**Network card with two 100 Gb/s ports and its own packet processor**

**Who and why**
- Data-centre operators want firewall, encryption and storage traffic handled on the network card, so that the server's processor is free for paying work.

**Volume**
- 50,000 a year.

**Fits into**
- One PCI Express x16 slot, full height, half length. Board 167.65 x 111.15 x 1.57 mm at most; parts up to 14.47 mm above it and 2.67 mm behind.
- Standard chassis bracket: 120.02 mm from the flange's underside to the tongue's tip, 18.42 mm wide, outer face 59.05 mm from the slot key.
- Two QSFP28 modules, each 18.35 x 8.5 mm in section; two RJ45 management cables; a three-pin, 2.54 mm bus plug at the rear.

**Given processor**
- Package 37.5 mm square and 2.6 mm high, 25 W, clamping load 70 to 110 N. Case below 100 °C.

**Duty**
- Runs day and night. The server blows air at 35 °C and 3 m/s from the card's rear end to the bracket.
- Modules give off up to 3.5 W each; their cases stay below 70 °C.
- Modules are swapped live from the aisle. A latched one holds against a 100 N pull.
- Three status lights show at the bracket.
- The card draws less than 5.5 A at 12 V.
- The chassis stays closed to radio noise around every port.
- Mass below 300 g.
- The processor's cooling can be removed with a hand screwdriver.

**Making**
- The maker assembles cards and has its own press shop.
- Once the chips are soldered, the card doesn't go through an oven again.

---

## What the slot leaves

Height decides most of this card. The processor is 2.6 mm high and a thermal pad adds 0.2, so 14.47 - 2.8 = 11.7 mm is left for cooling. A module bay takes most of the same height.

The load cases are:
- 25 W from one chip and 3.5 W from each module, in air that has already passed the chip
- 70 to 110 N on the chip, whatever its height tolerance
- 100 N on a latched module, shared by two latches at 50 N each

## Placing ports, chip and air

| Choice | Option | Result |
|---|---|---|
| Module bays | Stacked | 2 x 8.8 = 17.6 mm, over the limit |
| | **Side by side** | 38.1 mm wide, 9.65 mm high |
| Chip cooling | Fan on the sink | With a 2.2 mm base, a 6 mm fan leaves 3.5 mm for fins |
| | Extruded sink, 1 mm fins at 2 mm pitch | Half of the air's path is blocked |
| | Copper base and folded fins | 26,500 mm³ x 6.2 mg/mm³ = 165 g more than aluminium, so about 385 g |
| | **Aluminium base, folded 0.2 mm fins** | 90% open between fins |
| Module cooling | One sink across both | Rests on the higher module and leaves a gap on the other |
| | **A floating sink on each** | Each follows its own module |

The RJ45 jack and the module cage share the bracket's face. The bus header goes to the rear end, where parts may be taller than the 2.8 mm under the main sink; the converters, which aren't drawn, belong there too. The sink is L-shaped: its leg runs beside the cage to just behind the jack and adds 38.8 x 36.4 mm of base.

## Getting 25 W out

There are 47 fin rows at 2 mm pitch, 9 mm high, on a 2.2 mm base. Their tops reach 14.0 mm. Each fin's folded top and foot meet the next fin, so the rows become closed ducts.

- Air: 47 x 1.8 x 8.6 mm x 3 m/s = 2.2 l/s. It warms by 25 / (1.15 x 1005 x 0.0022) = 10 K.
- Fins: 3,600 mm of fin x 8.6 mm x 2 faces = 0.062 m². At about 50 W/m²K that is 25 / (0.062 x 50) = 8 K.

Spreading through the base comes on top and has to be measured.

Some rows are cut short around the four screws, which leaves openings for the heads and a screwdriver. That makes six fin lengths or lock patterns from one section.

## A known load on the chip

Screws that clamp the sink rigidly would turn a height error straight into load. Here each shoulder screw stops on a standoff, and a spring under its head sets the force. The wire is 0.8 mm, the mean diameter 5 mm, with 3.5 active coils:

- rate = 70,000 x 0.8⁴ / (8 x 5³ x 3.5) = 8.2 N/mm
- compressed from 9 to 6.2 mm: 23 N each, 92 N in all

If the stack settles by 0.5 mm, 75 N remains. A 1 mm steel backplate takes the reaction behind the chip. Film that is adhesive on both faces keeps the plate on the board when the sink is off. Five rubber bumpers stand 0.5 mm clear of the board, so they catch a tilted sink but carry none of the spring load.

## Holding and cooling a module

Each bay is 18.65 x 8.8 mm. A flap in each side wall springs in behind the module's shoulders, and a tab in the roof stops its nose. The outer flaps are 4.8 mm wide in 0.25 mm nickel silver. Both bays share the 0.3 mm divider, so its flaps are only 2.2 mm wide, one above the other, in stainless spring steel. Taken as 10 mm struts pinned at both ends:

- outer: π² x 125,000 x 0.00625 / 10² = 77 N
- divider: π² x 190,000 x 0.00495 / 10² = 93 N

The floating sink's pad hangs 0.85 mm through a window in the roof. A module on the floor lifts it 0.3 mm; one pressed against the roof lifts it 0.6 mm. One spring clip holds both sinks down. I estimate 6 to 9 N on each, still to be tested.

Each sink has about 1,550 mm² in the air. At about 110 W/m²K, 3.5 W needs 20.5 K. With 10 K of preheating the module comes to 65.5 °C. The air also warms along these sinks: 4.8 x 38.1 mm x 3 m/s = 0.55 l/s, and 7 W heats that by 11 K, or 5.5 K on average. That makes 71 °C before the dry contact, so the sinks must grow, first into the 13 mm free between them and the main sink.

## Closing the bracket

Thin spring fingers bridge the 0.42 mm gap between cage and bracket, and 1 mm conductive foam seals the jack's ports along their tops and sides. Below them the jack's shield is open, and the board's edge lies 1.04 mm behind the bracket, out of that foam's reach. A strip of 1.5 mm foam, squeezed by 31%, closes this side against the edge, which is plated there and tied to the board's ground. The air leaves through hexagons 3 mm across flats. The three LEDs, which aren't in the model yet, stay on the board, and one moulded pipe brings their light to the bracket.

The upper board screw is at y = 106.5 mm, but the bracket's face ends at 105.7 mm, where the flange folds away. No tab can be bent there, so a separate lug reaches up from a lower tab.

## Materials and processes at 50,000 a year

| Piece | Material | Process | What it asks of the shape |
|---|---|---|---|
| Board | FR4 | Laminate, drill, rout the edge below the jack, plate, rout the rest | Bevel clear of copper |
| Bracket, lug | Steel DC01, 0.86 mm, nickel | Progressive die, extruded and tapped collars | Reliefs beside tabs |
| Cage cover, floor | Nickel silver, 0.25 mm | Progressive die | One thickness, flaps cut from the walls |
| Cage divider | Stainless 301, 0.3 mm | Progressive die, tabs twisted at assembly | Narrow necks |
| Contact springs | Phosphor bronze; stainless 304 on the divider; 0.05 mm | Progressive die | Generous radii |
| Floating sinks | Aluminium 6063-T6, nickel | Extrude, saw, cross-cut | One section, straight cuts |
| Clip | Stainless 301, 0.2 mm | Blank, form in one hit, trim | Radii of four thicknesses |
| Light pipe | Clear polycarbonate | Injection mould | Flat parting, no undercut |
| Sink base | Aluminium 1050, nickel | Blank, skim, counterbore | Rounded corners |
| Fins | Aluminium 1050, nickel | Progressive die, solder to base | Locks cut from the strip |
| Backplate | Steel DC01, zinc | Stamp | Half-sheared earth pegs |
| Sink springs | Stainless 304 | Coil | Clear of solid length |
| Film, gasket, ground strip | PET, foam, foam | Steel-rule die | Wide webs |

Bought: processor, module connectors, RJ45 jack, header, thermal pad, screws, E-clips, standoffs and bumpers.

## Order of assembly

1. Solder the processor, connectors, jack and header.
2. Weld up the cage with its contact springs, then press its pins into the board.
3. Lay the floating sinks in their windows and snap in the light pipe. Set the clip down, slide it 1.2 mm under its hooks and press its rails over the lugs.
4. Stick the backplate behind the board.
5. Solder the fins to the base away from the card, add springs, screws, E-clips, pad and bumpers, and screw the sink on.
6. Slide the bracket over the ports and drive its two screws.

Nothing after step 1 needs an oven for the card.

## Check against the brief

| Target | Verdict |
|---|---|
| Board and bracket sizes, key position | Met: 167.65 x 111.15 x 1.57; 120.02 x 18.42; 59.05 mm |
| 14.47 mm above | Met: 14.15 mm with a floating sink at full lift, 14.45 mm with 0.3 mm of tolerances |
| 2.67 mm behind | Met: 2.43 mm, at the bracket screws' tips |
| Ports and bus plug | Met: bays 18.65 x 8.8 mm for 18.35 x 8.5 mm modules; two RJ45 openings, 11.9 x 6.8 mm; three pins at 2.54 mm |
| Chip load 70 to 110 N | 92 N, and 75 N after 0.5 mm of settling, at the nominal spring rate; to be tested with the springs' tolerance |
| Chip below 100 °C | To be tested |
| Module below 70 °C | Missed by the sum: 71 °C before the dry contact; longer module sinks needed, then a test |
| 100 N pull on a module | To be tested, with the cage's pins |
| Live swap from the aisle | Modules slide in through the bracket; the hot-plug circuit isn't drawn, and the flaps' release is to be tested |
| Day and night | Heat sums are for steady running; the springs' force after long heat is to be tested |
| Three lights | Three guides reach the bracket; LEDs still to be drawn, light leaking between guides to be tested |
| Below 5.5 A | Met: 36 W / 12 V = 3 A |
| Radio noise | Every port is sealed all round; to be tested |
| Below 300 g | Met: about 220 g as drawn, with 80 g left for converters and small parts |
| Sink off with a screwdriver | Met: four cross-recess screws |
| No second oven | Met |

Two weak spots stay open. The module sinks are small and sit in the processor's warm air, so 3.5 W optics need the full 3 m/s and longer sinks. The upper bracket screw hangs on a lug, 10.5 mm from the middle of the tab that carries it; its spot welds and the tab's bending have to be worked out before release.

## Tight above the modules

Module sinks that stand 4.2 mm above the cage's roof would have only 0.02 mm of height left at full lift. Tolerances use up more: 0.15 mm in the extrusion, 0.1 mm in the cage's height and 0.05 mm in the seating of its feet, 0.3 mm in all. The sinks therefore stand 3.9 mm above the roof, which leaves 0.32 mm. Each 0.1 mm off the pins warms a module by about 0.3 K, so this costs about 1 K.

design.py (build123d, millimetres) builds the pieces and their assembly, and ends with product, the parts list, where each made piece names the folder of its shop programs. Its other words: bodies: what moves as one, the first standing still; joins: how the copies of a body hold; joints: a tree, each at 0 in the pose drawn; holds_by: the pair that keeps a setting, or hand, or load; stops: copies that meet at the end of a range; order: each copy with the way it comes from, and how far; show: about six seconds of the product at work; stands: false if it is held, hung or bolted down; mounted: what a wall, door or bench holds; bends: pressed aside as the other moves; part_of: the larger machine; limbs: a latch, tab or flap that bends as part of its piece; yearly: how many are made in a year; spec: the ratings, loads, sizes and flows of such a product; tools: tool points with their payload. Part 1 of 2:

FILE: design.py
from math import cos, radians, sin, tan

from build123d import *


# Card frame: x from the board's front edge, y from the fingers' tips, z from the component face.
LOW = (Align.CENTER, Align.CENTER, Align.MIN)

# Board, PCIe CEM
BOARD_L, BOARD_H, BOARD_T = 167.65, 111.15, 1.57
KEY_X, KEY_W, KEY_H = 57.15, 1.9, 8.4
EDGE_X0, EDGE_X1, SHOULDER_Y, FOOT_Y = 45, 129.3, 12.75, 4.5
BEVEL_L, BEVEL_ANGLE = 1.1, 20
BRACKET_HOLES, REAR_HOLES = [(7.5, 8.8), (4.8, 106.5)], [(164, 16.5), (164, 107.5)]
MOUNTS = dict.fromkeys(BRACKET_HOLES + REAR_HOLES, 3.2) | {BRACKET_HOLES[1]: 3.6}  # the wider hole takes up the bends' tolerance

# Bracket, PCIe CEM full height
BRACKET_T, BRACKET_R, BRACKET_X = 0.86, 0.5, -1.9
BRACKET_TOP, BRACKET_L, BRACKET_W, BRACKET_Z = 104.86, 120.02, 18.42, -2.84
FLANGE_L, FLANGE_Z0, FLANGE_Z1 = 11.43, -6.01, 13.04
TAB_W, RELIEF, COLLAR_H = 7.95, 1, 0.85
TABS = [(BRACKET_HOLES[0][1], BOARD_T, 11.5), (96, BOARD_T + BRACKET_T, 8.8)]  # y, depth and reach behind the board
DOWELS, DOWEL_D, DOWEL_H = [(BRACKET_HOLES[1][0] + i * 2.1, TABS[1][0] + i * 2.1) for i in (-1, 1)], 1.6, 0.5
SCREW_D, SCREW_PITCH, SCREW_L = 2.845, 0.635, 4  # 4-40 UNC
VENT_AF, VENT_PITCH, VENT_ROW, VENT_Y, VENT_ROWS, VENT_WEB = 3, 4, 3.5, -5, 31, 0.9

# QSFP28 cage, SFF-8663, measured from its mouth
CAGE_X, CAGE_Y, CAGE_L, CAGE_T, DIVIDER_T = -6.7, 71.65, 60.8, 0.25, 0.3
BAY_W, BAY_H, FLOOR_Z, FLOOR_L = 18.65, 8.8, 0.6, 44.5
CAGE_W, CAGE_H = 2 * (BAY_W + CAGE_T) + DIVIDER_T, FLOOR_Z + BAY_H + CAGE_T
BAYS, WALL_Y = [-(BAY_W + DIVIDER_T) / 2, (BAY_W + DIVIDER_T) / 2], (CAGE_W - CAGE_T) / 2
RESTS = [(11 + 10 * i, bay + side * 6.5) for i in range(4) for bay in BAYS for side in (-1, 1)]
REST_D, REST_H = 1.5, FLOOR_Z - CAGE_T
STOP_X, STOP_W, STOP_H, STOP_WING = 48, 10, 1.4, 1.4
LATCH_X, LATCH_L, LATCH_W, LATCH_ANGLE = STOP_X - 29.9, 10, 4.8, 4
WINDOW_X, WINDOW_W, SLIT, ROOT = 14.5, 13.5, 0.4, 0.5
LATCH_ROOT = LATCH_X - LATCH_L * cos(radians(LATCH_ANGLE))
LATCHES = {  # y, z, width and the side that it leans to: one flap in each wall of each bay
    "Cage cover": [(-side * WALL_Y, FLOOR_Z + BAY_H / 2, LATCH_W, side) for side in (-1, 1)],
    "Cage divider": [(0, FLOOR_Z + BAY_H / 2 + side * (LATCH_W + SLIT) / 4, (LATCH_W - SLIT) / 2, side) for side in (-1, 1)],
}
PIN_XS, REAR_PIN_YS = [10.7 + 9 * i for i in range(6)], [bay + i * 7.3 for bay in BAYS for i in (-1, 0, 1)]
PIN_W, PIN_NECK, PIN_L, PIN_HOLE, FOOT_W = 1.2, 0.8, 2.2, 1.05, 2.4
TWIST_XS, PLAIN_TAB_X, TWIST_W, TWIST_NECK, TWIST_H, TWIST = [7.3, 18.8, 29.6, 40.2, 55.6], 49.2, 2.6, 0.8, 0.8, 25
LUG_W, LUG_L, LUG_Z, LUG_ANGLE = 2.4, 1.1, 6, 45
SOCKET_X, SOCKET_L, SOCKET_W, SOCKET_H = STOP_X - 2.9, 12.8, 18.2, 5.35
SLOT_Z, SLOT_L, SLOT_W, SLOT_H = 3.5, 6.5, 16.6, 1.2  # for a QSFP module's card
UNDERCUT_L, UNDERCUT_W, UNDERCUT_H = STOP_X + 4 - SOCKET_X, 15.4, SLOT_Z - 1.9  # for a QSFP module's lower shell
SOCKET_PEGS, SOCKET_HOLE = [(4, -8.4), (4, 8.4)], 1.2
EMI_T, EMI_PITCH, EMI_BAND, EMI_L, EMI_RISE, BEZEL_GAP = 0.05, 3, 1, 7.9, 0.65, 0.42
INNER_L, INNER_RISE = 7.4, 0.35

# Riding heat sinks and their clip
RIDER_X, RIDER_BASE, RIDER_H, RIDER_PAD, RIDER_PLAY = 11.65, 1.35, 3.9, 0.85, 0.15
RIDER_LIFT, RIDER_TRAVEL = 0.3, RIDER_PAD - CAGE_T  # with a module on the floor, and against the roof
POST, POST_PITCH, POST_ROW, CHANNEL_PITCH, CROSS_CUT = 1.5, 4.55, 3.7, 7.5, 0.15
POST_XS = [POST / 2 + i * POST_PITCH + ((i > 2) + (i > 6)) * (CHANNEL_PITCH - POST_PITCH) for i in range(10)]
RIDER_L, RIDER_W = POST_XS[-1] + POST / 2, 4 * POST_ROW + POST
PAD_X0, PAD_X1, PAD_W = WINDOW_X - RIDER_X + RIDER_PLAY, STOP_X - RIDER_X - RIDER_PLAY, WINDOW_W - 2 * RIDER_PLAY
RAMP, DIMPLE_Y, DIMPLE_L, DIMPLE_W, DIMPLE_DEEP = 0.55, 3.3, 3.8, 1.5, 0.4
CLIP_T, CLIP_R, STRAP_XS, STRAP_W, STRAP_Z, PRELOAD = 0.2, 0.8, [24.3, 45.3], 2.2, 12.1, 0.3
SPINE_W, SPINE_H, SPINE_WINDOW, RAIL_GAP, HOOK_NECK, HOOK_L, HOOK_BACK = 2.4, 1.35, 1.3, 0.05, 1.4, 1.2, 0.6
RAIL_XS, RAIL_Y, RAIL_TOP = (STRAP_XS[0] - 2.6, STRAP_XS[1] + 2.4), (CAGE_W + CLIP_T) / 2 + RAIL_GAP, CAGE_H - 0.8
CATCH_W, CATCH_H = LUG_W + 0.5, LUG_L + 0.3
CATCH_Z = LUG_Z - ROOT - (CAGE_T / 2 + RAIL_GAP + CLIP_T) / tan(radians(LUG_ANGLE)) - CAGE_T / 2 / sin(radians(LUG_ANGLE)) - 0.02
RAIL_FOOT = CATCH_Z - 1.2

# Light pipe: (LED's x, outlet's z, bend radius) of each guide
PIPE_Y, PIPE_W, PIPE_GAP = 96.1, 2.4, 1
GUIDES = [(12.3, 3.2, 2), (18.2, 6.7, 4.5), (24.1, 10.2, 7)]
PEG_X, PEG_HOLE, SNAP_X, SNAP_HOLE, SNAP_H = 6, 1.5, 29, 3.6, 4.8
PRONG_X, PRONG_T, BARB, BRIDGE_T, TIE_X, TIE_L = 1.65, 1.1, 0.4, 1.2, 2, 2

# Dual RJ45 jack, IEC 60603-7
JACK_X, JACK_Y, JACK_L, JACK_W, JACK_H, SHIELD_T = -0.35, 32.65, 24.6, 34, 10.7, 0.25
PORTS, PORT_W, PORT_H, PORT_Z = [-8.5, 8.5], 11.9, 6.8, 2.7
JACK_PINS = [(21, port + 1.55 * (i - 4.5)) for port in PORTS for i in range(10)]
JACK_LEGS, JACK_PIN_HOLE, JACK_LEG_HOLE = [(9, -16), (9, 16)], 0.8, 1.6
PORT_PLAY, GASKET_T, GASKET_WEB, STRIP_Z = 0.35, 1, 1.5, -2.6

# Friction-lock header, 2.54 pitch
HEADER_X, HEADER_Y, HEADER_PITCH, HEADER_BASE, HEADER_H, HEADER_PIN, HEADER_HOLE = 161.7, 33.75, 2.54, 3.2, 11.7, 0.64, 1.19
HEADER_WALL = 7.5
HEADER_PINS = [(HEADER_X, HEADER_Y + i * HEADER_PITCH) for i in (-1, 0, 1)]

# Processor and its heat sink
CHIP_X, CHIP_Y, CHIP_W, CHIP_H, LID_W, TIM_T = 102.25, 54.15, 37.5, 2.6, 33, 0.2
SINK_SCREWS = [(CHIP_X + i * 24.25, CHIP_Y + j * 26.45) for i in (-1, 1) for j in (-1, 1)]
BASE_Z, BASE_T, BASE_HOLE, SEAT_D, SEAT_DEEP = CHIP_H + TIM_T, 2.2, 3.8, 7, 1.1
BASE_OUTLINE = [(27.4, 12.4, 1), (135.6, 12.4, 1), (135.6, 107, 1), (66.2, 107, 1), (66.2, 48.8, 2), (27.4, 48.8, 1)]
BUMPERS = [(33, 19), (31, 45), (71, 102), (131, 102), (131, 17)]  # they catch a sink that is pushed askew
BUMPER_H = 2.3  # clear of the board, so that the springs' whole load is on the chip
FIN_T, FIN_PITCH, FIN_H, FIN_Y, FIN_FLANGE = 0.2, 2, 9, 12.6, 2.05
LOCK_XS, LOCK_W, LOCK_TIP, LOCK_L = [37.5, 62.5, 87.5, 117.5], 3.3, 1.5, 1.6
LOCK_DROP, LOCK_PLAY, LOCK_LIFT, DOVETAIL_NECK, DOVETAIL_W = 1, 0.06, 0.8, 1.2, 2.2
FINS = {  # front end, rear end, rows, the locks that carry a tongue
    "Long fin": (27.6, 135, [*range(5), *range(10, 17)], LOCK_XS),
    "Leg fin": (27.6, 73.5, range(5, 10), LOCK_XS),
    "Short fin": (82.5, 122.7, [*range(5, 10), *range(31, 37)], LOCK_XS),
    "Step fin": (27.6, 135, [17], LOCK_XS[2:]),
    "Main fin": (68.5, 135, [*range(18, 31), *range(37, 46)], LOCK_XS),
    "End fin": (68.5, 135, [46], []),
}
PLATE_T, PLATE_W, PLATE_H, PLATE_WINDOW, FILM_T = 1, 56, 62, 26, 0.2
STANDOFF_D, STANDOFF_L, STANDOFF_HOLE = 4.2, 3, 4.6
EARTHS, EARTH_D = [(x, y + (5.5 if y < CHIP_Y else -5.5)) for x, y in SINK_SCREWS], 2.5
PLATE_Z = -BOARD_T - FILM_T - PLATE_T
HEAD_D, HEAD_H, HEAD_Z = 6.4, 1.4, 11.2
SHANK_D, THREAD_D, THREAD_L, GROOVE_D, GROOVE_Z, RING_T = 3.4, 2.5, 2, 2.3, 1, 0.6
SPRING_D, SPRING_WIRE, SPRING_COILS, SPRING_FREE = 5.8, 0.8, 3.5, 9  # 23 N each
SPRING_Z = BASE_Z + BASE_T
SPRING_L = HEAD_Z - SPRING_Z

CAGE_PINS = [(CAGE_X + x, CAGE_Y + y) for x in PIN_XS for y in (-WALL_Y, 0, WALL_Y)]
CAGE_PINS += [(CAGE_X + CAGE_L - CAGE_T / 2, CAGE_Y + y) for y in REAR_PIN_YS]


def rounded(corners):
    """A face from corners (x, y) or (x, y, radius)."""
    with BuildSketch() as face:
        with BuildLine():
            FilletPolyline([c[:2] for c in corners], radius=[c[2] if c[2:] else 0 for c in corners], close=True)
        make_face()
    return face.sketch


def bent(middle, thickness, radius):
    """The section of a strip that is bent along a middle line; a corner (x, y, radius) has a radius of its own."""
    with BuildSketch() as section:
        with BuildLine():
            FilletPolyline([c[:2] for c in middle], radius=[(c[2] if c[2:] else radius) + thickness / 2 for c in middle[1:-1]])
        trace(line_width=thickness)
    return section.sketch


def slab(x0, x1, y0, y1, z0, z1, mode=Mode.ADD):
    """A block between two corners, added to the part in hand or cut from it."""
    with Locations((x0, y0, z0)):
        Box(x1 - x0, y1 - y0, z1 - z0, align=Align.MIN, mode=mode)


def lance(root, length, width, angle, t, radius):
    """Frees a flap in the cage's sheet along the plane's x, and bends it toward the plane's z."""
    with BuildSketch(root) as window:
        Rectangle(ROOT + length + SLIT, width + 2 * SLIT, align=(Align.MIN, Align.CENTER))
    extrude(window.sketch, t / 2, both=True, mode=Mode.SUBTRACT)
    with BuildSketch(Plane(root.origin, root.x_dir, -root.y_dir)) as flap:
        add(bent([(0, 0), (ROOT, 0), (ROOT + length * cos(radians(angle)), length * sin(radians(angle)))], t, radius))
    extrude(flap.sketch, width / 2, both=True)


def latches(name, t):
    """The flaps that spring in behind a module's shoulders."""
    for y, z, width, side in LATCHES[name]:
        lance(Plane((LATCH_ROOT - ROOT, y, z), (1, 0, 0), (0, side, 0)), LATCH_L, width, LATCH_ANGLE, t, 4 * t)


def press_pins(plane, places, t):
    """Eye-of-the-needle pins, at their free width, under a wall of the cage, each on a foot that stands on the board."""
    half = [(PIN_NECK / 2, 0), (PIN_W / 2, -0.5), (PIN_W / 2, -1.1), (0.25, -PIN_L)]
    with BuildSketch(plane) as pins:
        with Locations([(place, 0) for place in places]):
            Rectangle(FOOT_W, FLOOR_Z, align=(Align.CENTER, Align.MIN))
            Polygon(*[(-x, z) for x, z in half], *half[::-1], align=None)
        with Locations([(place, -0.85) for place in places]):
            SlotOverall(1.2, SLIT, rotation=90, mode=Mode.SUBTRACT)
    extrude(pins.sketch, t / 2, both=True)


def wall_foot(y, t):
    """A long wall's pins, and the skirt that closes it down to the board behind the floor."""
    slab(PIN_XS[-2] - FOOT_W / 2, CAGE_L - 3 * CAGE_T, y - t / 2, y + t / 2, 0, FLOOR_Z)
    press_pins(Plane.XZ.offset(-y), PIN_XS, t)


def half_shears(places, z, diameter, rise):
    """Pegs that are pushed out of a sheet between the heights z, toward the second."""
    with BuildSketch(Plane.XY.offset(z[0])) as pits:
        with Locations(places):
            Circle(diameter / 2)
    extrude(pits.sketch, rise, mode=Mode.SUBTRACT)
    extrude(Pos(0, 0, z[1] - z[0]) * pits.sketch, rise)


def cross_recess(z, span, depth):
    """A cross recess in a screw's head."""
    for angle in (0, 90):
        with BuildSketch(Plane.XZ.rotated((0, 0, angle))) as wing:
            Polygon((-span / 2, z), (-0.4, z - depth), (0.4, z - depth), (span / 2, z), align=None)
        extrude(wing.sketch, 0.4, both=True, mode=Mode.SUBTRACT)


def board_outline():
    key0, key1 = KEY_X - KEY_W / 2, KEY_X + KEY_W / 2
    corners = [(0, FOOT_Y), (15, FOOT_Y, 1), (15, SHOULDER_Y, 1),
               (33.35, SHOULDER_Y, 1), (33.35, FOOT_Y, 0.5), (41.35, FOOT_Y, 0.5), (41.35, SHOULDER_Y, 1.8), (EDGE_X0, SHOULDER_Y, 1.8),
               (EDGE_X0, 0.5), (EDGE_X0 + 0.5, 0), (key0 - 0.5, 0), (key0, 0.5), (key0, KEY_H, 0.9),
               (key1, KEY_H, 0.9), (key1, 0.5), (key1 + 0.5, 0), (EDGE_X1 - 0.5, 0), (EDGE_X1, 0.5), (EDGE_X1, 10.35, 1.3),
               (132.05, 10.35, 1.3), (132.05, 2.95, 0.5), (143.35, 2.95, 0.5), (144.75, 5.4, 0.5), (144.75, 7.95, 0.5),  # retention hook
               (139.5, 7.95, 1.75), (139.5, SHOULDER_Y, 1.75), (BOARD_L, SHOULDER_Y), (BOARD_L, BOARD_H), (0, BOARD_H)]
    return rounded(corners)


def make_board():
    holes = [*[(diameter, [place]) for place, diameter in MOUNTS.items()], (STANDOFF_HOLE, SINK_SCREWS), (PIN_HOLE, CAGE_PINS),
             (PEG_HOLE, [(PEG_X, PIPE_Y)]), (SNAP_HOLE, [(SNAP_X, PIPE_Y)]), (HEADER_HOLE, HEADER_PINS),
             (SOCKET_HOLE, [(CAGE_X + SOCKET_X + x, CAGE_Y + bay + y) for bay in BAYS for x, y in SOCKET_PEGS]),
             (JACK_PIN_HOLE, [(JACK_X + x, JACK_Y + y) for x, y in JACK_PINS]),
             (JACK_LEG_HOLE, [(JACK_X + x, JACK_Y + y) for x, y in JACK_LEGS])]
    with BuildPart() as board:
        with BuildSketch():
            add(board_outline())
            for diameter, places in holes:
                with Locations(places):
                    Circle(diameter / 2, mode=Mode.SUBTRACT)
        extrude(amount=BOARD_T)
        with BuildSketch(Plane.YZ.offset(EDGE_X0)):  # the fingers' lead-in, on both faces
            for z, way in ((0, 1), (BOARD_T, -1)):
                add(rounded([(0, z), (BEVEL_L, z), (0, z + way * BEVEL_L * tan(radians(BEVEL_ANGLE)))][::way]))
        extrude(amount=EDGE_X1 - EDGE_X0, mode=Mode.SUBTRACT)
    return board.part


def bracket_openings():
    """Port windows, light holes and honeycomb, in the card's y and z."""
    middle, cage_z = BRACKET_Z + BRACKET_W / 2, (FLOOR_Z - CAGE_T + CAGE_H) / 2
    windows = [(CAGE_Y, cage_z, CAGE_W + 2 * BEZEL_GAP, BAY_H + 2 * CAGE_T + 2 * BEZEL_GAP)]
    windows += [(JACK_Y + port, (PORT_Z + PORT_H) / 2, PORT_W + 2 * PORT_PLAY, PORT_Z + PORT_H + 2 * PORT_PLAY) for port in PORTS]
    lands = [(y, z, w + 2 * VENT_WEB, h + 2 * VENT_WEB) for y, z, w, h in windows]
    lands += [(JACK_Y, 4, JACK_W, 13), (CAGE_Y, 0, CAGE_W + 3, 6), (PIPE_Y - 0.5, 5, PIPE_W + 3, 14.6)]
    lands += [(y, BRACKET_Z, TAB_W + 4, 6.4) for y, _, _ in TABS]
    cells = [(VENT_Y + row * VENT_ROW, middle + VENT_PITCH * i / 2) for row in range(VENT_ROWS) for i in range(-4, 5)
             if (i + row) % 2 == 0 and (abs(i) < 4 or 0 < row < VENT_ROWS - 1)]
    with BuildSketch() as vents:
        with Locations(cells):
            RegularPolygon(VENT_AF / 2, 6, major_radius=False)
        with Locations((BRACKET_TOP / 2, middle)):
            Rectangle(2 * BRACKET_L, BRACKET_W - 2.4, mode=Mode.INTERSECT)
        for y, z, w, h in lands:
            with Locations((y, z)):
                Rectangle(w, h, mode=Mode.SUBTRACT)
    with BuildSketch() as openings:
        add([f for f in vents.faces() if f.area > 2.5 and len(f.edges()) < 8 and min(tuple(f.bounding_box().size)[:2]) > 1.2])
        for y, z, w, h in windows:
            with Locations((y, z)):
                RectangleRounded(w, h, 0.4)
        with Locations([(PIPE_Y, z) for _, z, _ in GUIDES]):
            Circle(PIPE_W / 2 + 0.1)
    return openings.sketch


def collar(x, y):
    """An extruded, tapped collar under a tab that lies behind the board."""
    with Locations((x, y, -BOARD_T - BRACKET_T - COLLAR_H)):
        Cylinder((SCREW_D + BRACKET_T) / 2, COLLAR_H, align=LOW)
        Cylinder(SCREW_D / 2, COLLAR_H + BRACKET_T, align=LOW, mode=Mode.SUBTRACT)


def make_bracket():
    t, z0, z1 = BRACKET_T, BRACKET_Z, BRACKET_Z + BRACKET_W
    x, top, tip, end = BRACKET_X + t / 2, BRACKET_TOP + t, BRACKET_TOP - BRACKET_L, BRACKET_X - FLANGE_L
    neck, step, kink = BRACKET_TOP - 112.75, 4.11, 5.07
    with BuildPart() as bracket:
        with BuildSketch(Plane.XY.offset(FLANGE_Z0)):
            add(bent([(end, top - t / 2), (x, top - t / 2), (x, tip + kink), (x - kink * sin(radians(5)), tip)], t, BRACKET_R))
        extrude(amount=z1 - FLANGE_Z0)
        with BuildSketch(Plane.YZ):  # face and tongue
            add(rounded([(tip, z0 + step, 1.9), (neck, z0 + step, 0.5), (neck + step, z0, 0.5), (top - 4.56, z0, 0.5), (top - 2.92, FLANGE_Z0, 0.5),
                         (top, FLANGE_Z0), (top, FLANGE_Z1), (top - 3.94, FLANGE_Z1, 0.5), (top - 6.48, z1, 0.5),
                         (neck + step, z1, 0.5), (neck, z1 - step, 0.5), (tip, z1 - step, 1.9)]))
        extrude(amount=end, both=True, mode=Mode.INTERSECT)
        with BuildSketch(Plane.XZ.offset(-top)):  # the chassis screw's slot, and the notch
            with Locations((BRACKET_X - 5.08, z0 - 3)):
                SlotCenterToCenter(6, 4.42, rotation=90)
            add(rounded([(end, 5.4), (end + 1.3, 4.66), (end + 3.81, 4.66, 0.5), (end + 3.81, 1.61, 0.5), (end + 1.3, 1.61), (end, 0.87)]))
        extrude(amount=3, mode=Mode.SUBTRACT)
        with BuildSketch(Plane.YZ):
            add(bracket_openings())
            for y, depth, _ in TABS:  # bend reliefs
                with Locations((y, z0)):
                    RectangleRounded(TAB_W + 2, 2 * (RELIEF - depth - z0), 0.45)
        extrude(amount=2 * BRACKET_X, mode=Mode.SUBTRACT)
        for y, depth, reach in TABS:
            with BuildSketch(Plane.XZ.offset(-y)):
                add(bent([(x, RELIEF - depth), (x, -depth - t / 2), (reach, -depth - t / 2)], t, BRACKET_R))
            extrude(amount=TAB_W / 2, both=True)
            fillet(bracket.edges().filter_by(Axis.Z).filter_by(lambda e: abs(e.center().X - reach) < 0.01), 1.27)
        collar(*BRACKET_HOLES[0])
        with Locations([(*place, -TABS[1][1]) for place in DOWELS]):
            Hole(DOWEL_D / 2 + 0.05, BRACKET_T)
    return bracket.part

def make_bracket_lug():
    (x, y), (tab_y, _, reach) = BRACKET_HOLES[1], TABS[1]
    with BuildPart() as lug:  # its own piece, as its blank would overlap the flange's
        with BuildSketch(Plane.XY.offset(-BOARD_T)):
            add(rounded([(x - 4, tab_y - TAB_W / 2, 1), (reach, tab_y - TAB_W / 2, 1), (reach, y + 4, 2), (x - 4, y + 4, 2)]))
        extrude(amount=-BRACKET_T)
        collar(x, y)
        half_shears(DOWELS, (-BOARD_T, -BOARD_T - BRACKET_T), DOWEL_D, -DOWEL_H)  # they locate it on the tab, and take the twist off the weld
    return lug.part


def make_bracket_screw():
    with BuildPart() as screw:
        Cylinder(2.75, 2, align=LOW)
        fillet(screw.edges().sort_by(Axis.Z)[-1], 1.2)
        cross_recess(2, 3.4, 1.5)
        with Locations((0, 0, -SCREW_L)):
            Cylinder(SCREW_D / 2, SCREW_L, align=LOW)
    return screw.part

def make_cage_cover():
    t, top, roof = CAGE_T, CAGE_H - CAGE_T, CAGE_H - CAGE_T / 2
    rear, fold, stop, wing = CAGE_L - t / 2, CAGE_L - 3 * t, STOP_X + t / 2, (STOP_W - t) / 2
    with BuildPart() as cover:
        with BuildSketch(Plane.YZ):
            add(bent([(-WALL_Y, FLOOR_Z), (-WALL_Y, roof), (WALL_Y, roof), (WALL_Y, FLOOR_Z)], t, t))
        extrude(amount=fold)
        with BuildSketch(Plane.XZ):  # rear wall
            add(bent([(fold, roof), (rear, roof), (rear, FLOOR_Z)], t, t))
        extrude(amount=CAGE_W / 2 - 2 * t, both=True)
        press_pins(Plane.YZ.offset(rear), REAR_PIN_YS, t)
        latches("Cage cover", t)
        for side in (-1, 1):
            wall_foot(side * WALL_Y, t)
            for x in STRAP_XS:
                lance(Plane((x, side * WALL_Y, LUG_Z), (0, 0, -1), (0, side, 0)), LUG_L, LUG_W, LUG_ANGLE, t, t)
        with BuildSketch(Plane.XY.offset(CAGE_H)):
            with Locations([(WINDOW_X, bay) for bay in BAYS]):
                RectangleRounded(STOP_X + 3 * t - WINDOW_X, WINDOW_W, 0.3, align=(Align.MIN, Align.CENTER))
            with Locations([(x, 0) for x in (*TWIST_XS, PLAIN_TAB_X)]):
                SlotOverall(TWIST_W + 0.2, SLIT)
            with Locations([(x - HOOK_BACK + (HOOK_L - HOOK_NECK) / 2, 0) for x in STRAP_XS]):
                Rectangle(HOOK_NECK + HOOK_L + 0.1, SLIT)
            with Locations([(EMI_L + 1.4, bay) for bay in BAYS]):  # a keyhole behind each EMI finger
                with GridLocations(0, EMI_PITCH, 1, 6):
                    SlotOverall(2.2, 0.6)
                    RectangleRounded(1.3, 1.3, 0.3, align=(Align.MIN, Align.CENTER))
        extrude(amount=-t, mode=Mode.SUBTRACT)
        for bay in BAYS:  # module stops, each braced by two wings that bear under the roof
            with BuildSketch(Plane.XZ.offset(-bay)):
                add(bent([(STOP_X + 3 * t, roof), (stop, roof), (stop, top - STOP_H)], t, t))
            extrude(amount=STOP_W / 2 - 2 * t, both=True)
            with BuildSketch(Plane((0, bay, top - STOP_H))):
                add(bent([(STOP_X + STOP_WING, -wing), (stop, -wing), (stop, wing), (STOP_X + STOP_WING, wing)], t, t))
            extrude(amount=STOP_H - 2 * t)
            for y in (bay - wing, bay + wing):
                slab(STOP_X + 3 * t, STOP_X + STOP_WING, y - t / 2, y + t / 2, top - STOP_H, top - 0.02)
    return cover.part


def make_cage_floor():
    with BuildPart() as floor:
        with BuildSketch():
            RectangleRounded(FLOOR_L, CAGE_W, 0.2, align=(Align.MIN, Align.CENTER))
            with Locations([(x, y) for x in PIN_XS for y in (-WALL_Y, 0, WALL_Y)]):
                Rectangle(FOOT_W + 0.1, SLIT, mode=Mode.SUBTRACT)
        extrude(amount=CAGE_T)
        for z, mode in ((0, Mode.ADD), (CAGE_T, Mode.SUBTRACT)):  # dimples, on which it stands on the board under each module's edges
            with Locations([(x, y, z - REST_H) for x, y in RESTS]):
                Cone(REST_D / 2, REST_D / 2 + REST_H, REST_H, align=LOW, mode=mode)
    return floor.part


def make_cage_divider(twist=TWIST):
    t, top, catch = DIVIDER_T, CAGE_H - CAGE_T, CAGE_H + CLIP_T + 0.02
    root = TWIST_NECK / 2 + t / 2
    tip = (root + (TWIST_W / 2 - root) * cos(radians(twist)), (TWIST_W / 2 - root) * sin(radians(twist)))
    with BuildPart() as divider:
        with BuildSketch(Plane.XZ):
            with Locations((0, FLOOR_Z)):
                Rectangle(CAGE_L - 3 * CAGE_T, BAY_H, align=Align.MIN)
            with Locations([(x, CAGE_H) for x in TWIST_XS]):  # the twisted tabs' necks
                Rectangle(TWIST_W, SLIT, align=(Align.CENTER, Align.MAX), mode=Mode.SUBTRACT)
                Rectangle(TWIST_NECK, SLIT, align=(Align.CENTER, Align.MAX))
            with Locations((PLAIN_TAB_X, top)):
                Rectangle(TWIST_W, CAGE_T, align=(Align.CENTER, Align.MIN))
            with Locations([(x - HOOK_BACK, 0) for x in STRAP_XS]):  # hooks that the clip's spine slides under
                Polygon((-HOOK_NECK, top), (0, top), (0, catch), (HOOK_L - 0.4, catch), (HOOK_L, catch + 0.2), (HOOK_L, catch + 1),
                        (-HOOK_NECK, catch + 1), align=None)
        extrude(amount=t / 2, both=True)
        wall_foot(0, t)
        latches("Cage divider", t)
        with BuildSketch(Plane.XY.offset(CAGE_H)):  # T-heads, whose ends are twisted out over the roof
            with Locations([(x, 0) for x in TWIST_XS]):
                add(bent([(-tip[0], tip[1]), (-root, 0), (root, 0), (tip[0], -tip[1])], t, t)) if twist else Rectangle(TWIST_W, t)
        extrude(amount=TWIST_H)
    return divider.part


def make_emi_spring(fingers, on_divider=False):
    t, crest, wall = EMI_T, BRACKET_X + BRACKET_T / 2 - CAGE_X, DIVIDER_T if on_divider else CAGE_T
    outer, inner, root, fold = t / 2, -wall - t / 2, EMI_BAND + 0.4, -2.5 * t
    inside = [(fold, inner, 2 * t), (root, inner), ((root + INNER_L - 0.5) / 2, inner - INNER_RISE), (INNER_L - 0.5, inner), (INNER_L, inner)]
    outside = [(fold, outer, 2 * t), (root, outer), (crest, outer + EMI_RISE), (EMI_L - 0.5, outer), (EMI_L, outer)]
    if on_divider:  # a module lies on either side
        outside = [(x, -wall - z, *radius) for x, z, *radius in inside]
    with BuildPart() as spring:  # folded round the mouth: outer fingers press on the bracket, inner ones on the module
        with BuildSketch(Plane.XZ):
            add(bent(outside[::-1] + inside, t, 1))
        extrude(amount=(fingers * EMI_PITCH - 0.8) / 2, both=True)
        with BuildSketch():
            with Locations((EMI_BAND, 0)), GridLocations(0, EMI_PITCH, 1, fingers - 1):
                SlotOverall(EMI_L, 0.4, align=(Align.MIN, Align.CENTER))
        extrude(amount=1, both=True, mode=Mode.SUBTRACT)
    return spring.part


def rider_section():
    """The riding sink's extruded section: base, pad and five ribs."""
    with BuildSketch() as section:
        Rectangle(RIDER_W, RIDER_BASE, align=(Align.CENTER, Align.MIN))
        Rectangle(PAD_W, RIDER_PAD, align=(Align.CENTER, Align.MAX))
        with GridLocations(POST_ROW, 0, 5, 1):
            Rectangle(POST, RIDER_H, align=(Align.CENTER, Align.MIN))
    return section.sketch


def make_riding_sink():
    floor = RIDER_BASE - CROSS_CUT
    with BuildPart() as sink:
        with BuildSketch(Plane.YZ):
            add(rider_section())
        extrude(amount=RIDER_L)
        with BuildSketch(Plane.XZ):
            for a, b in zip(POST_XS, POST_XS[1:]):  # cross cuts turn the ribs into pins
                with Locations(((a + b) / 2, floor)):
                    Rectangle(b - a - POST, RIDER_H, align=(Align.CENTER, Align.MIN))
            Polygon((0, 0), (0, -RIDER_PAD), (PAD_X0 + RAMP, -RIDER_PAD), (PAD_X0, RAMP - RIDER_PAD), (PAD_X0, 0), align=None)  # the module's lead-in
            with Locations((PAD_X1, -RIDER_PAD)):
                Rectangle(RIDER_L, RIDER_PAD, align=Align.MIN)
        extrude(amount=RIDER_W, both=True, mode=Mode.SUBTRACT)
        with Locations((POST_XS[1], 0, floor)):
            Box(POST_PITCH, RIDER_W - 2 * POST - 2, RIDER_H, align=LOW, mode=Mode.SUBTRACT)
        with BuildSketch(Plane.XY.offset(floor)):
            with Locations([(POST_XS[1], side * DIMPLE_Y) for side in (-1, 1)]):
                SlotOverall(DIMPLE_L, DIMPLE_W, rotation=90)
        extrude(amount=-DIMPLE_DEEP, mode=Mode.SUBTRACT)
    return sink.part


def strap_section(foot):
    """The section of the clip through a strap, from a rail's top over both sinks to the other's."""
    spine, dip = (SPINE_W - CLIP_T) / 2, CAGE_H + RIDER_BASE - CROSS_CUT - PRELOAD + CLIP_T / 2
    half = [(spine, CAGE_H + CLIP_T / 2), (spine, STRAP_Z), (BAYS[1], dip), (RAIL_Y, STRAP_Z), (RAIL_Y, foot)]
    return bent([(-y, z) for y, z in half[::-1]] + half, CLIP_T, CLIP_R)


def make_clip():
    t, spine, (x0, x1) = CLIP_T, (SPINE_W - CLIP_T) / 2, RAIL_XS
    with BuildPart() as clip:  # one closed frame: two straps, two rails and a spine
        for x in STRAP_XS:
            with BuildSketch(Plane.YZ.offset(x)):
                add(strap_section(RAIL_TOP - t))
            extrude(amount=STRAP_W / 2, both=True)
        for y in (-RAIL_Y, RAIL_Y):  # side rails, whose windows snap over the cage's lugs
            with BuildSketch(Plane.XZ.offset(y)):
                add(rounded([(x0, RAIL_FOOT, 0.5), (x1, RAIL_FOOT, 0.5), (x1, RAIL_TOP, 0.5), (x0, RAIL_TOP, 0.5)]))
                with Locations([(x, CATCH_Z) for x in STRAP_XS]):
                    RectangleRounded(CATCH_W, CATCH_H, 0.2, align=(Align.CENTER, Align.MIN), mode=Mode.SUBTRACT)
            extrude(amount=t / 2, both=True)
        with BuildSketch(Plane.YZ.offset(x0)):  # spine: a channel on the cage's roof
            add(bent([(-spine, CAGE_H + SPINE_H), (-spine, CAGE_H + t / 2), (spine, CAGE_H + t / 2), (spine, CAGE_H + SPINE_H)], t, CLIP_R))
        extrude(amount=STRAP_XS[1] + STRAP_W / 2 - x0)
        for x in STRAP_XS:  # slots for the hooks
            slab(x - 4, x - HOOK_BACK + 0.05, -SLIT / 2, SLIT / 2, CAGE_H, CAGE_H + SPINE_H, Mode.SUBTRACT)
        for x in (x for x in TWIST_XS if x0 < x < x1):  # windows for the twisted tabs
            slab(x - HOOK_L - 1.5, x + 1.5, -SPINE_WINDOW / 2, SPINE_WINDOW / 2, CAGE_H, CAGE_H + SPINE_H, Mode.SUBTRACT)
    return clip.part


def make_light_pipe():
    front, foot = BRACKET_X + BRACKET_T + 0.35, GUIDES[0][1] - PIPE_W / 2
    inside, root, catch, tip, leg = PRONG_X - PRONG_T, SNAP_H - BRIDGE_T, -BOARD_T - 0.15, -BOARD_T - 1.3, SNAP_X - PRONG_X - 0.5
    with BuildPart() as pipe:
        for x, z, radius in GUIDES:
            with BuildSketch(Plane.XZ):
                add(bent([(x, PIPE_GAP), (x, z), (front, z)], PIPE_W, radius - PIPE_W / 2))
            extrude(amount=PIPE_W / 2, both=True)
        with BuildSketch(Plane.YZ.offset(front)):  # tips, which stand in the bracket's holes
            with Locations([(0, z) for _, z, _ in GUIDES]):
                Circle(PIPE_W / 2 - 0.2)
        extrude(amount=BRACKET_X - front)
        slab(GUIDES[0][0], leg, -0.6, 0.6, PIPE_GAP, PIPE_GAP + BRIDGE_T)  # ties
        slab(TIE_X - TIE_L / 2, TIE_X + TIE_L / 2, -PIPE_W / 2, PIPE_W / 2, GUIDES[0][1], GUIDES[2][1])  # this one also feeds the guides in the mould
        with Locations((PEG_X, 0, 0)):
            Box(4, PIPE_W, foot, align=LOW)
            with Locations((0, 0, 0.2 - BOARD_T)):
                Cylinder(PEG_HOLE / 2 - 0.1, BOARD_T, align=LOW)
        chamfer(pipe.edges().group_by(Axis.Z)[0], 0.3)
        slab(leg - BRIDGE_T, SNAP_X + PRONG_X, -PIPE_W / 2, PIPE_W / 2, 0, SNAP_H)  # rear foot
        slab(leg, SNAP_X + PRONG_X, -PIPE_W / 2, PIPE_W / 2, 0, root, Mode.SUBTRACT)
        with BuildSketch(Plane.XZ.shift_origin((SNAP_X, 0, 0))):  # two barbed prongs, which snap through the board
            add(rounded([(0, root), (inside, root, 0.5), (inside, tip), (PRONG_X, tip), (PRONG_X + BARB, catch - 0.1), (PRONG_X + BARB, catch),
                         (PRONG_X, catch), (PRONG_X, SNAP_H), (0, SNAP_H)]))
            mirror(about=Plane.YZ)
        extrude(amount=0.6, both=True)
    return pipe.part


def make_jack():
    t, w, top = SHIELD_T, JACK_W / 2 - SHIELD_T, PORT_Z + PORT_H
    with BuildPart() as jack:
        slab(t, JACK_L - t, -w, w, 0, JACK_H - t)
        for port in PORTS:  # the plug's room, and the catch for its latch
            slab(0, 14.5, port - PORT_W / 2, port + PORT_W / 2, PORT_Z, top, Mode.SUBTRACT)
            slab(0, 11.5, port - 3.15, port + 3.15, PORT_Z - 1.5, PORT_Z, Mode.SUBTRACT)
            slab(0, 2.4, port - 2.03, port + 2.03, 0, PORT_Z, Mode.SUBTRACT)
            slab(2.4, 11.5, port - 3.15, port + 3.15, 0, PORT_Z, Mode.SUBTRACT)
        for hole, places in ((JACK_PIN_HOLE, JACK_PINS), (JACK_LEG_HOLE, JACK_LEGS)):
            with Locations([(x, y, -3) for x, y in places]):
                Cylinder(hole / 2 - 0.15, 3, align=LOW)
    return jack.part


def flared(x0, x1, half):
    """The outline of a grounding finger, or of its slot: wider at the root."""
    side = [(x0, half + 0.45), (1, half + 0.45), (2.4, half), (x1, half)]
    return rounded([(x, -y) for x, y in side] + side[::-1])


def make_jack_shield():
    t, w = SHIELD_T, JACK_W / 2
    with BuildPart() as finger:
        with BuildSketch(Plane.XZ):
            add(bent([(0.1, -0.12), (3.5, 0.8), (6, 0)], 0.2, 3))
        extrude(amount=2, both=True)
        extrude(flared(0, 7, 0.7), 2, both=True, mode=Mode.INTERSECT)
    with BuildPart() as shield:
        slab(0, JACK_L, -w, w, 0.3, JACK_H)
        slab(t, JACK_L - t, t - w, w - t, 0, JACK_H - t, Mode.SUBTRACT)
        for y in (-12, -3.3, 3.3, 12):  # folds of the rear flap
            slab(JACK_L, JACK_L + 0.4, y - 2.9, y + 2.9, 1, JACK_H - 0.2)
        for port in PORTS:
            slab(0, t, port - PORT_W / 2, port + PORT_W / 2, 0, PORT_Z + PORT_H, Mode.SUBTRACT)
            for y in (port - 4.75, port + 4.75):
                with BuildSketch(Plane((0, y, JACK_H))):
                    add(flared(t, 7, 1.15))
                extrude(amount=-t, mode=Mode.SUBTRACT)
                with Locations((0, y, JACK_H)):
                    add(finger)
        with BuildSketch(Plane.XY.offset(JACK_H / 2)):  # the finger toward the cage
            add(bent([(0.8, w - 0.1), (4.5, w + 1.4), (8.2, w + 0.15)], 0.2, 5))
        extrude(amount=1.4)
    return shield.part


def make_jack_gasket():
    top = PORT_Z + PORT_H + PORT_PLAY
    with BuildPart() as gasket:  # conductive foam at its free thickness, squeezed by 30% between the bracket and the shield's face
        with BuildSketch():
            with Locations((0, -PORT_PLAY)):  # its legs stand on the ground strip
                RectangleRounded(JACK_W, top + GASKET_WEB + PORT_PLAY, 0.5, align=(Align.CENTER, Align.MIN))
            with Locations([(port, 0) for port in PORTS]):
                RectangleRounded(PORT_W + 2 * PORT_PLAY, 2 * top, 0.5, mode=Mode.SUBTRACT)
        extrude(amount=GASKET_T)
    return gasket.part


def make_ground_strip():
    with BuildPart() as strip:  # conductive foam, 1.5 thick when free, drawn as squeezed between the bracket and the board's plated edge
        slab(-JACK_W / 2, JACK_W / 2, STRIP_Z, -PORT_PLAY, 0, -BRACKET_X - BRACKET_T)
    return strip.part


def make_module_connector():
    with BuildPart() as socket:  # QSFP28 host connector: its nose stands on two legs, and the module's lower shell slides in between them
        slab(0, SOCKET_L, -SOCKET_W / 2, SOCKET_W / 2, 0, SOCKET_H)
        slab(0, SLOT_L, -SLOT_W / 2, SLOT_W / 2, SLOT_Z - SLOT_H / 2, SLOT_Z + SLOT_H / 2, Mode.SUBTRACT)
        slab(0, UNDERCUT_L, -UNDERCUT_W / 2, UNDERCUT_W / 2, 0, UNDERCUT_H, Mode.SUBTRACT)
        with Locations([(x, y, -1) for x, y in SOCKET_PEGS]):
            Cylinder(SOCKET_HOLE / 2 - 0.1, 1, align=LOW)
    return socket.part


def make_header():
    with BuildPart() as header:
        Box(5.8, 3 * HEADER_PITCH, HEADER_BASE, align=LOW)
        with BuildSketch(Plane.XZ):  # the lock wall and its ramp
            Polygon((2.9, 0), (2.9, HEADER_WALL), (2.1, HEADER_WALL), (1.5, HEADER_WALL - 1.5), (2, HEADER_WALL - 2.5), (2, 0), align=None)
        extrude(amount=HEADER_PITCH + 0.5, both=True)
        with GridLocations(0, HEADER_PITCH, 1, 3):
            Box(HEADER_PIN, HEADER_PIN, HEADER_BASE, align=LOW, mode=Mode.SUBTRACT)
    return header.part


def make_header_pin():
    with BuildPart() as pin:
        Box(HEADER_PIN, HEADER_PIN, HEADER_H + 2, align=LOW)
        chamfer(pin.edges().group_by(Axis.Z)[-1], 0.15)
    return pin.part


def make_processor():
    with BuildPart() as chip:
        Box(CHIP_W, CHIP_W, CHIP_H / 2, align=LOW)
        with BuildSketch():
            RectangleRounded(LID_W, LID_W, 1.5)
        extrude(amount=CHIP_H)
    return chip.part


def make_thermal_pad():
    with BuildPart() as pad:
        Box(LID_W - 1, LID_W - 1, TIM_T, align=LOW)
    return pad.part


def make_sink_base():
    with BuildPart() as base:
        with BuildSketch():
            add(rounded(BASE_OUTLINE))
        extrude(amount=BASE_T)
        with Locations([Pos(x, y) * Rot(X=180) for x, y in SINK_SCREWS]):  # the E-clips rise into these seats until the threads are free
            CounterBoreHole(BASE_HOLE / 2, SEAT_D / 2, SEAT_DEEP)
    return base.part


def make_bumper():
    with BuildPart() as bumper:
        Cone(2.5, 3, BUMPER_H, align=(Align.CENTER, Align.CENTER, Align.MAX))
    return bumper.part


def bell(width, tip, length):
    """The outline of a fin's lock: of its notch, and of the tongue that lies in the next fin's."""
    half = [(width / 2, -0.1), (width / 2, 0.55 * length, 0.3), (tip / 2, 0.85 * length), (tip / 2, length)]
    return rounded(half + [(-x, *rest) for x, *rest in half[::-1]])


def dovetail(play=0):
    """The outline of the key on a fin's foot, and with play that of its socket in the next fin's."""
    half = [(DOVETAIL_NECK / 2 + play, 0), (DOVETAIL_NECK / 2 + play, 3 * FIN_T), (DOVETAIL_W / 2 + play, 1.5, 0.1)]
    return rounded(half + [(-x, *rest) for x, *rest in half[::-1]])

def make_fin(name):
    front, rear, _, tongues = FINS[name]
    t, top, hook = FIN_T, FIN_H - FIN_T / 2, FIN_PITCH + 1.5 * FIN_T + LOCK_PLAY
    with BuildPart() as lock:
        with BuildSketch(Plane.YZ):  # the tongue steps down behind the next fin's web, and hooks it
            add(bent([(FIN_PITCH - t, top), (hook, top), (hook, top - LOCK_DROP), (2 * FIN_PITCH, top - LOCK_DROP)], t, t))
        extrude(amount=LOCK_W, both=True)
        with BuildSketch(Plane((0, FIN_PITCH, 0))):
            add(bell(LOCK_W - 0.3, LOCK_TIP - 0.3, LOCK_L - 0.1))
        extrude(amount=FIN_H, mode=Mode.INTERSECT)
        with BuildSketch(Plane((0, FIN_PITCH, 0))):  # the key lies flat in the next fin's foot
            add(dovetail())
        extrude(amount=t)
    with BuildPart() as fin:
        with BuildSketch(Plane.YZ):  # both flanges butt on the next fin's bends, which sets the pitch
            add(bent([(FIN_FLANGE, t / 2), (t / 2, t / 2), (t / 2, top), (FIN_FLANGE, top)], t, t))
        extrude(amount=rear - front)
        for place, x in ((place, place - front) for place in LOCK_XS if front < place < rear):
            with BuildSketch(Plane((x, 0, FIN_H))):
                add(bell(LOCK_W, LOCK_TIP, LOCK_L))
            extrude(amount=-2.5 * t, mode=Mode.SUBTRACT)
            with BuildSketch(Plane((x, LOCK_PLAY / 2, 0))):
                add(dovetail(LOCK_PLAY))
            extrude(amount=t, mode=Mode.SUBTRACT)
            slab(x - DOVETAIL_W / 2 - 0.1, x + DOVETAIL_W / 2 + 0.1, 0, 2.5 * t, 0, LOCK_LIFT + 1.5 * t, Mode.SUBTRACT)  # the key's way in
            if place in tongues:
                with Locations((x, 0, 0)):
                    add(lock)
    return fin.part

def make_sink_screw():
    head = HEAD_Z - PLATE_Z - STANDOFF_L
    with BuildPart() as screw:
        with BuildSketch(Plane.XZ):
            Polygon((0, -THREAD_L), (THREAD_D / 2, -THREAD_L), (THREAD_D / 2, 0), (SHANK_D / 2, 0), (SHANK_D / 2, GROOVE_Z), (GROOVE_D / 2, GROOVE_Z),
                    (GROOVE_D / 2, GROOVE_Z + RING_T + 0.05), (SHANK_D / 2, GROOVE_Z + RING_T + 0.05), (SHANK_D / 2, head),
                    (HEAD_D / 2, head), (HEAD_D / 2, head + HEAD_H), (0, head + HEAD_H), align=None)
        revolve()
        chamfer(screw.edges().sort_by(Axis.Z)[-1], 0.2)
        cross_recess(head + HEAD_H, 3.8, 1.8)
    return screw.part


def tube(outside, inside, length):
    with BuildPart() as part:
        Cylinder(outside / 2, length, align=LOW)
        Cylinder(inside / 2, length, align=LOW, mode=Mode.SUBTRACT)
    return part.part


def make_spring():
    return tube(SPRING_D, SPRING_D - 2 * SPRING_WIRE, SPRING_L)


def make_standoff():
    return tube(STANDOFF_D, THREAD_D, STANDOFF_L)


def make_e_clip():
    with BuildPart() as ring:
        add(tube(6, GROOVE_D, RING_T))
        slab(0, 3, -0.97, 0.97, 0, RING_T, Mode.SUBTRACT)
    return ring.part


def make_backplate():
    with BuildPart() as plate:
        with BuildSketch():
            RectangleRounded(PLATE_W, PLATE_H, 4)
            RectangleRounded(PLATE_WINDOW, PLATE_WINDOW, 3, mode=Mode.SUBTRACT)
            with Locations([(x - CHIP_X, y - CHIP_Y) for x, y in SINK_SCREWS]):
                Circle(STANDOFF_D / 2, mode=Mode.SUBTRACT)
        extrude(amount=PLATE_T)
        half_shears([(x - CHIP_X, y - CHIP_Y) for x, y in EARTHS], (0, PLATE_T), EARTH_D, FILM_T)  # they bear on the board's ground lands
    return plate.part


def make_film():
    with BuildPart() as film:  # it leaves the plate's corners bare
        with BuildSketch():
            RectangleRounded(PLATE_W, PLATE_H - 28, 1)
            RectangleRounded(PLATE_W - 16, PLATE_H, 1)
            RectangleRounded(PLATE_WINDOW - 1, PLATE_WINDOW - 1, 3, mode=Mode.SUBTRACT)
        extrude(amount=FILM_T)
    return film.part


CARD = Pos(0, 0, -FLANGE_Z0)
CAGE = CARD * Pos(CAGE_X, CAGE_Y)
CHIP = CARD * Pos(CHIP_X, CHIP_Y)


def fin_copies(name):
    fin, (front, _, rows, _) = make_fin(name), FINS[name]
    return [CARD * Pos(front, FIN_Y + row * FIN_PITCH, BASE_Z + BASE_T) * fin for row in rows]


def at_screws(piece, z, angle=0):
    return [CARD * Pos(x, y, z) * Rot(Z=angle) * piece for x, y in SINK_SCREWS]


if __name__ == "__main__":
    screw, socket, rider = make_bracket_screw(), make_module_connector(), make_riding_sink()
    wide, narrow = make_emi_spring(6), make_emi_spring(3)
    assembly = Compound(children=[
        CARD * Pos(0, 0, -BOARD_T) * make_board(),  # Board-1
        CARD * make_bracket(),  # Bracket-1
        CARD * make_bracket_lug(),  # Bracket lug-1
        *[CARD * Pos(x, y) * Rot(Z=25) * screw for x, y in BRACKET_HOLES],  # Bracket screw
        CARD * Pos(JACK_X, JACK_Y) * make_jack(),  # RJ45 jack-1
        CARD * Pos(JACK_X, JACK_Y) * make_jack_shield(),  # Jack shield-1
        CARD * Pos(BRACKET_X + BRACKET_T, JACK_Y) * Plane.YZ.location * make_jack_gasket(),  # Jack gasket-1
        CARD * Pos(BRACKET_X + BRACKET_T, JACK_Y) * Plane.YZ.location * make_ground_strip(),  # Ground strip-1
        *[CAGE * Pos(SOCKET_X, bay) * socket for bay in BAYS],  # Module connector
        CARD * Pos(HEADER_X, HEADER_Y) * make_header(),  # Bus header-1
        *[CARD * Pos(x, y, -3) * make_header_pin() for x, y in HEADER_PINS],  # Header pin
        CAGE * make_cage_cover(),  # Cage cover-1
        CAGE * Pos(0, 0, FLOOR_Z - CAGE_T) * make_cage_floor(),  # Cage floor-1
        CAGE * make_cage_divider(),  # Cage divider-1
        *[CAGE * Pos(0, bay, z) * Rot(X=turn) * wide for z, turn in ((CAGE_H, 0), (FLOOR_Z - CAGE_T, 180)) for bay in BAYS],  # EMI spring
        *[CAGE * Pos(0, side * CAGE_W / 2, FLOOR_Z + BAY_H / 2) * Rot(X=-90 * side) * narrow for side in (-1, 1)],  # Side EMI spring
        CAGE * Pos(0, DIVIDER_T / 2, FLOOR_Z + BAY_H / 2) * Rot(X=-90) * make_emi_spring(3, True),  # Divider EMI spring-1
        *[CAGE * Pos(RIDER_X, bay, CAGE_H) * rider for bay in BAYS],  # Riding sink
        CAGE * make_clip(),  # Spring clip-1
        CARD * Pos(0, PIPE_Y) * make_light_pipe(),  # Light pipe-1
        CHIP * make_processor(),  # Processor-1
        CHIP * Pos(0, 0, CHIP_H) * make_thermal_pad(),  # Thermal pad-1
        CARD * Pos(0, 0, BASE_Z) * make_sink_base(),  # Heat sink base-1
        *[CARD * Pos(x, y, BASE_Z) * make_bumper() for x, y in BUMPERS],  # Bumper
        *fin_copies("Long fin"),  # Long fin
        *fin_copies("Leg fin"),  # Leg fin
        *fin_copies("Short fin"),  # Short fin
        *fin_copies("Step fin"),  # Step fin
        *fin_copies("Main fin"),  # Main fin
        *fin_copies("End fin"),  # End fin
        *at_screws(make_sink_screw(), PLATE_Z + STANDOFF_L, 40),  # Shoulder screw
        *at_screws(make_spring(), SPRING_Z),  # Spring
        *at_screws(make_e_clip(), PLATE_Z + STANDOFF_L + GROOVE_Z),  # E-clip
        *at_screws(make_standoff(), PLATE_Z),  # Standoff
        CHIP * Pos(0, 0, PLATE_Z) * make_backplate(),  # Backplate-1
        CHIP * Pos(0, 0, PLATE_Z + PLATE_T) * make_film(),  # Insulating film-1
    ])


def made(name, material, finish, **more):
    return {name: {"folder": name.lower().replace(" ", "_"), "material": material, "finish": finish, **more}}


def copies(name, count):
    return [f"{name}-{i + 1}" for i in range(count)]


def put(names, way=(0, 0, 1), travel=20):
    return {"put": names, "from": way, "travel": travel}


def pose(lift, flap, seconds):
    return {"move": {"lift 1": lift, "lift 2": lift, **{limb["name"]: flap for limb in flaps}}, "seconds": seconds}


fins = sorted(((row, f"{name}-{i + 1}") for name, (_, _, rows, _) in FINS.items() for i, row in enumerate(rows)), reverse=True)
HEADER, header = "friction-lock header 1 x 3, 2.54 pitch", ["Bus header-1", *copies("Header pin", 3)]
JACK, jack = "shielded dual RJ45 jack with gigabit magnetics", ["RJ45 jack-1", "Jack shield-1"]
emi, side_emi, riders = copies("EMI spring", 4), copies("Side EMI spring", 2), copies("Riding sink", 2)
bumpers = copies("Bumper", len(BUMPERS))
flaps = [{"name": f"{name.lower()} latch {i + 1}", "of": f"{name}-1", "range": [0, LATCH_ANGLE],
          "at": [CAGE_X + LATCH_ROOT, CAGE_Y + y, z - FLANGE_Z0], "axis": [0, 0, -side],
          "box": [[LATCH_ROOT, y - 1, z - width / 2 - 0.1], [LATCH_X + 0.1, y + 1, z + width / 2 + 0.1]]}
         for name in LATCHES for i, (y, z, width, side) in enumerate(LATCHES[name])]

product = {
    "name": "Dual-port 100GbE SmartNIC PCIe card",
    "yearly": 50000,
    "part_of": "server",
    "stands": False,
    "mounted": ["Bracket-1"],  # the host's slot also holds the board's edge
    "pieces": {
        **made("Board", "FR4", "#17453c plastic"),
        **made("Bracket", "steel DC01", "nickel"),
        **made("Bracket lug", "steel DC01", "nickel"),
        **made("Jack gasket", "foam", "grey rubber"),  # plated with copper and nickel, with a conductive adhesive
        **made("Ground strip", "foam", "grey rubber"),  # the same foam, thicker
        **made("Cage cover", "nickel silver", "nickel"),  # hard-rolled CuNi18Zn20 R580, which yields at 510 MPa: flaps and stops stay elastic
        **made("Cage floor", "nickel silver", "nickel"),
        **made("Cage divider", "stainless spring steel 301", "nickel", set=True),  # its narrow flaps are as stiff as the cover's wide ones
        **made("EMI spring", "phosphor bronze", "nickel", flexible=True),
        **made("Side EMI spring", "phosphor bronze", "nickel", flexible=True),
        **made("Divider EMI spring", "stainless steel 304", "nickel", flexible=True),  # hard-rolled foil, which welds to the divider
        **made("Riding sink", "aluminium 6063-T6", "nickel"),
        **made("Spring clip", "stainless spring steel 301", "stainless steel", flexible=True),
        **made("Light pipe", "PC", "clear"),
        **made("Heat sink base", "aluminium 1050-H14", "nickel"),
        **{k: v for name in FINS for k, v in made(name, "aluminium 1050-H14", "nickel").items()},
        **made("Spring", "stainless steel 304", "stainless steel"),
        **made("Backplate", "steel DC01", "zinc steel"),
        **made("Insulating film", "PET", "black plastic"),
        "Bracket screw": {"bought": "pan head screw 4-40 x 5/32, cross recess, thread lock", "material": "steel", "finish": "zinc steel",
                          "threads": [{"male": True, "d": SCREW_D, "pitch": SCREW_PITCH, "from": [0, 0, 0], "to": [0, 0, -SCREW_L]}]},
        "Shoulder screw": {"bought": "captive heat sink shoulder screw M2.5, shoulder 3.4 x 11, cross recess, thread lock", "material": "steel", "finish": "nickel",
                           "threads": [{"male": True, "d": THREAD_D, "pitch": 0.45, "from": [0, 0, 0], "to": [0, 0, -THREAD_L]}]},
        "E-clip": {"bought": "DIN6799 2.3"},
        "Standoff": {"bought": "STANDOFF M2.5x3"},
        "Bumper": {"bought": f"FOOT 6x{BUMPER_H}"},
        "Processor": {"bought": "packet processor chip, lidded BGA 37.5 x 37.5, 25 W", "material": "copper", "finish": "nickel", "grams": 14},
        "Thermal pad": {"bought": "phase-change thermal pad 32 x 32 x 0.2, 5 W/mK", "material": "silicone", "finish": "grey rubber", "grams": 0.5},
        "Module connector": {"bought": "QSFP28 host connector, 38 contacts at 0.8", "material": "PBT-GF30 V0", "finish": "black plastic", "grams": 2},
        "Bus header": {"bought": HEADER, "material": "PA6 V0", "finish": "white plastic"},
        "Header pin": {"bought": HEADER, "material": "brass C260", "finish": "gold"},
        "RJ45 jack": {"bought": JACK, "material": "PBT-GF30 V0", "finish": "black plastic", "grams": 9},
        "Jack shield": {"bought": JACK, "material": "brass C260", "finish": "nickel"},
    },
    "bodies": {"card": ["Board-1"], "sink 1": riders[:1], "sink 2": riders[1:]},
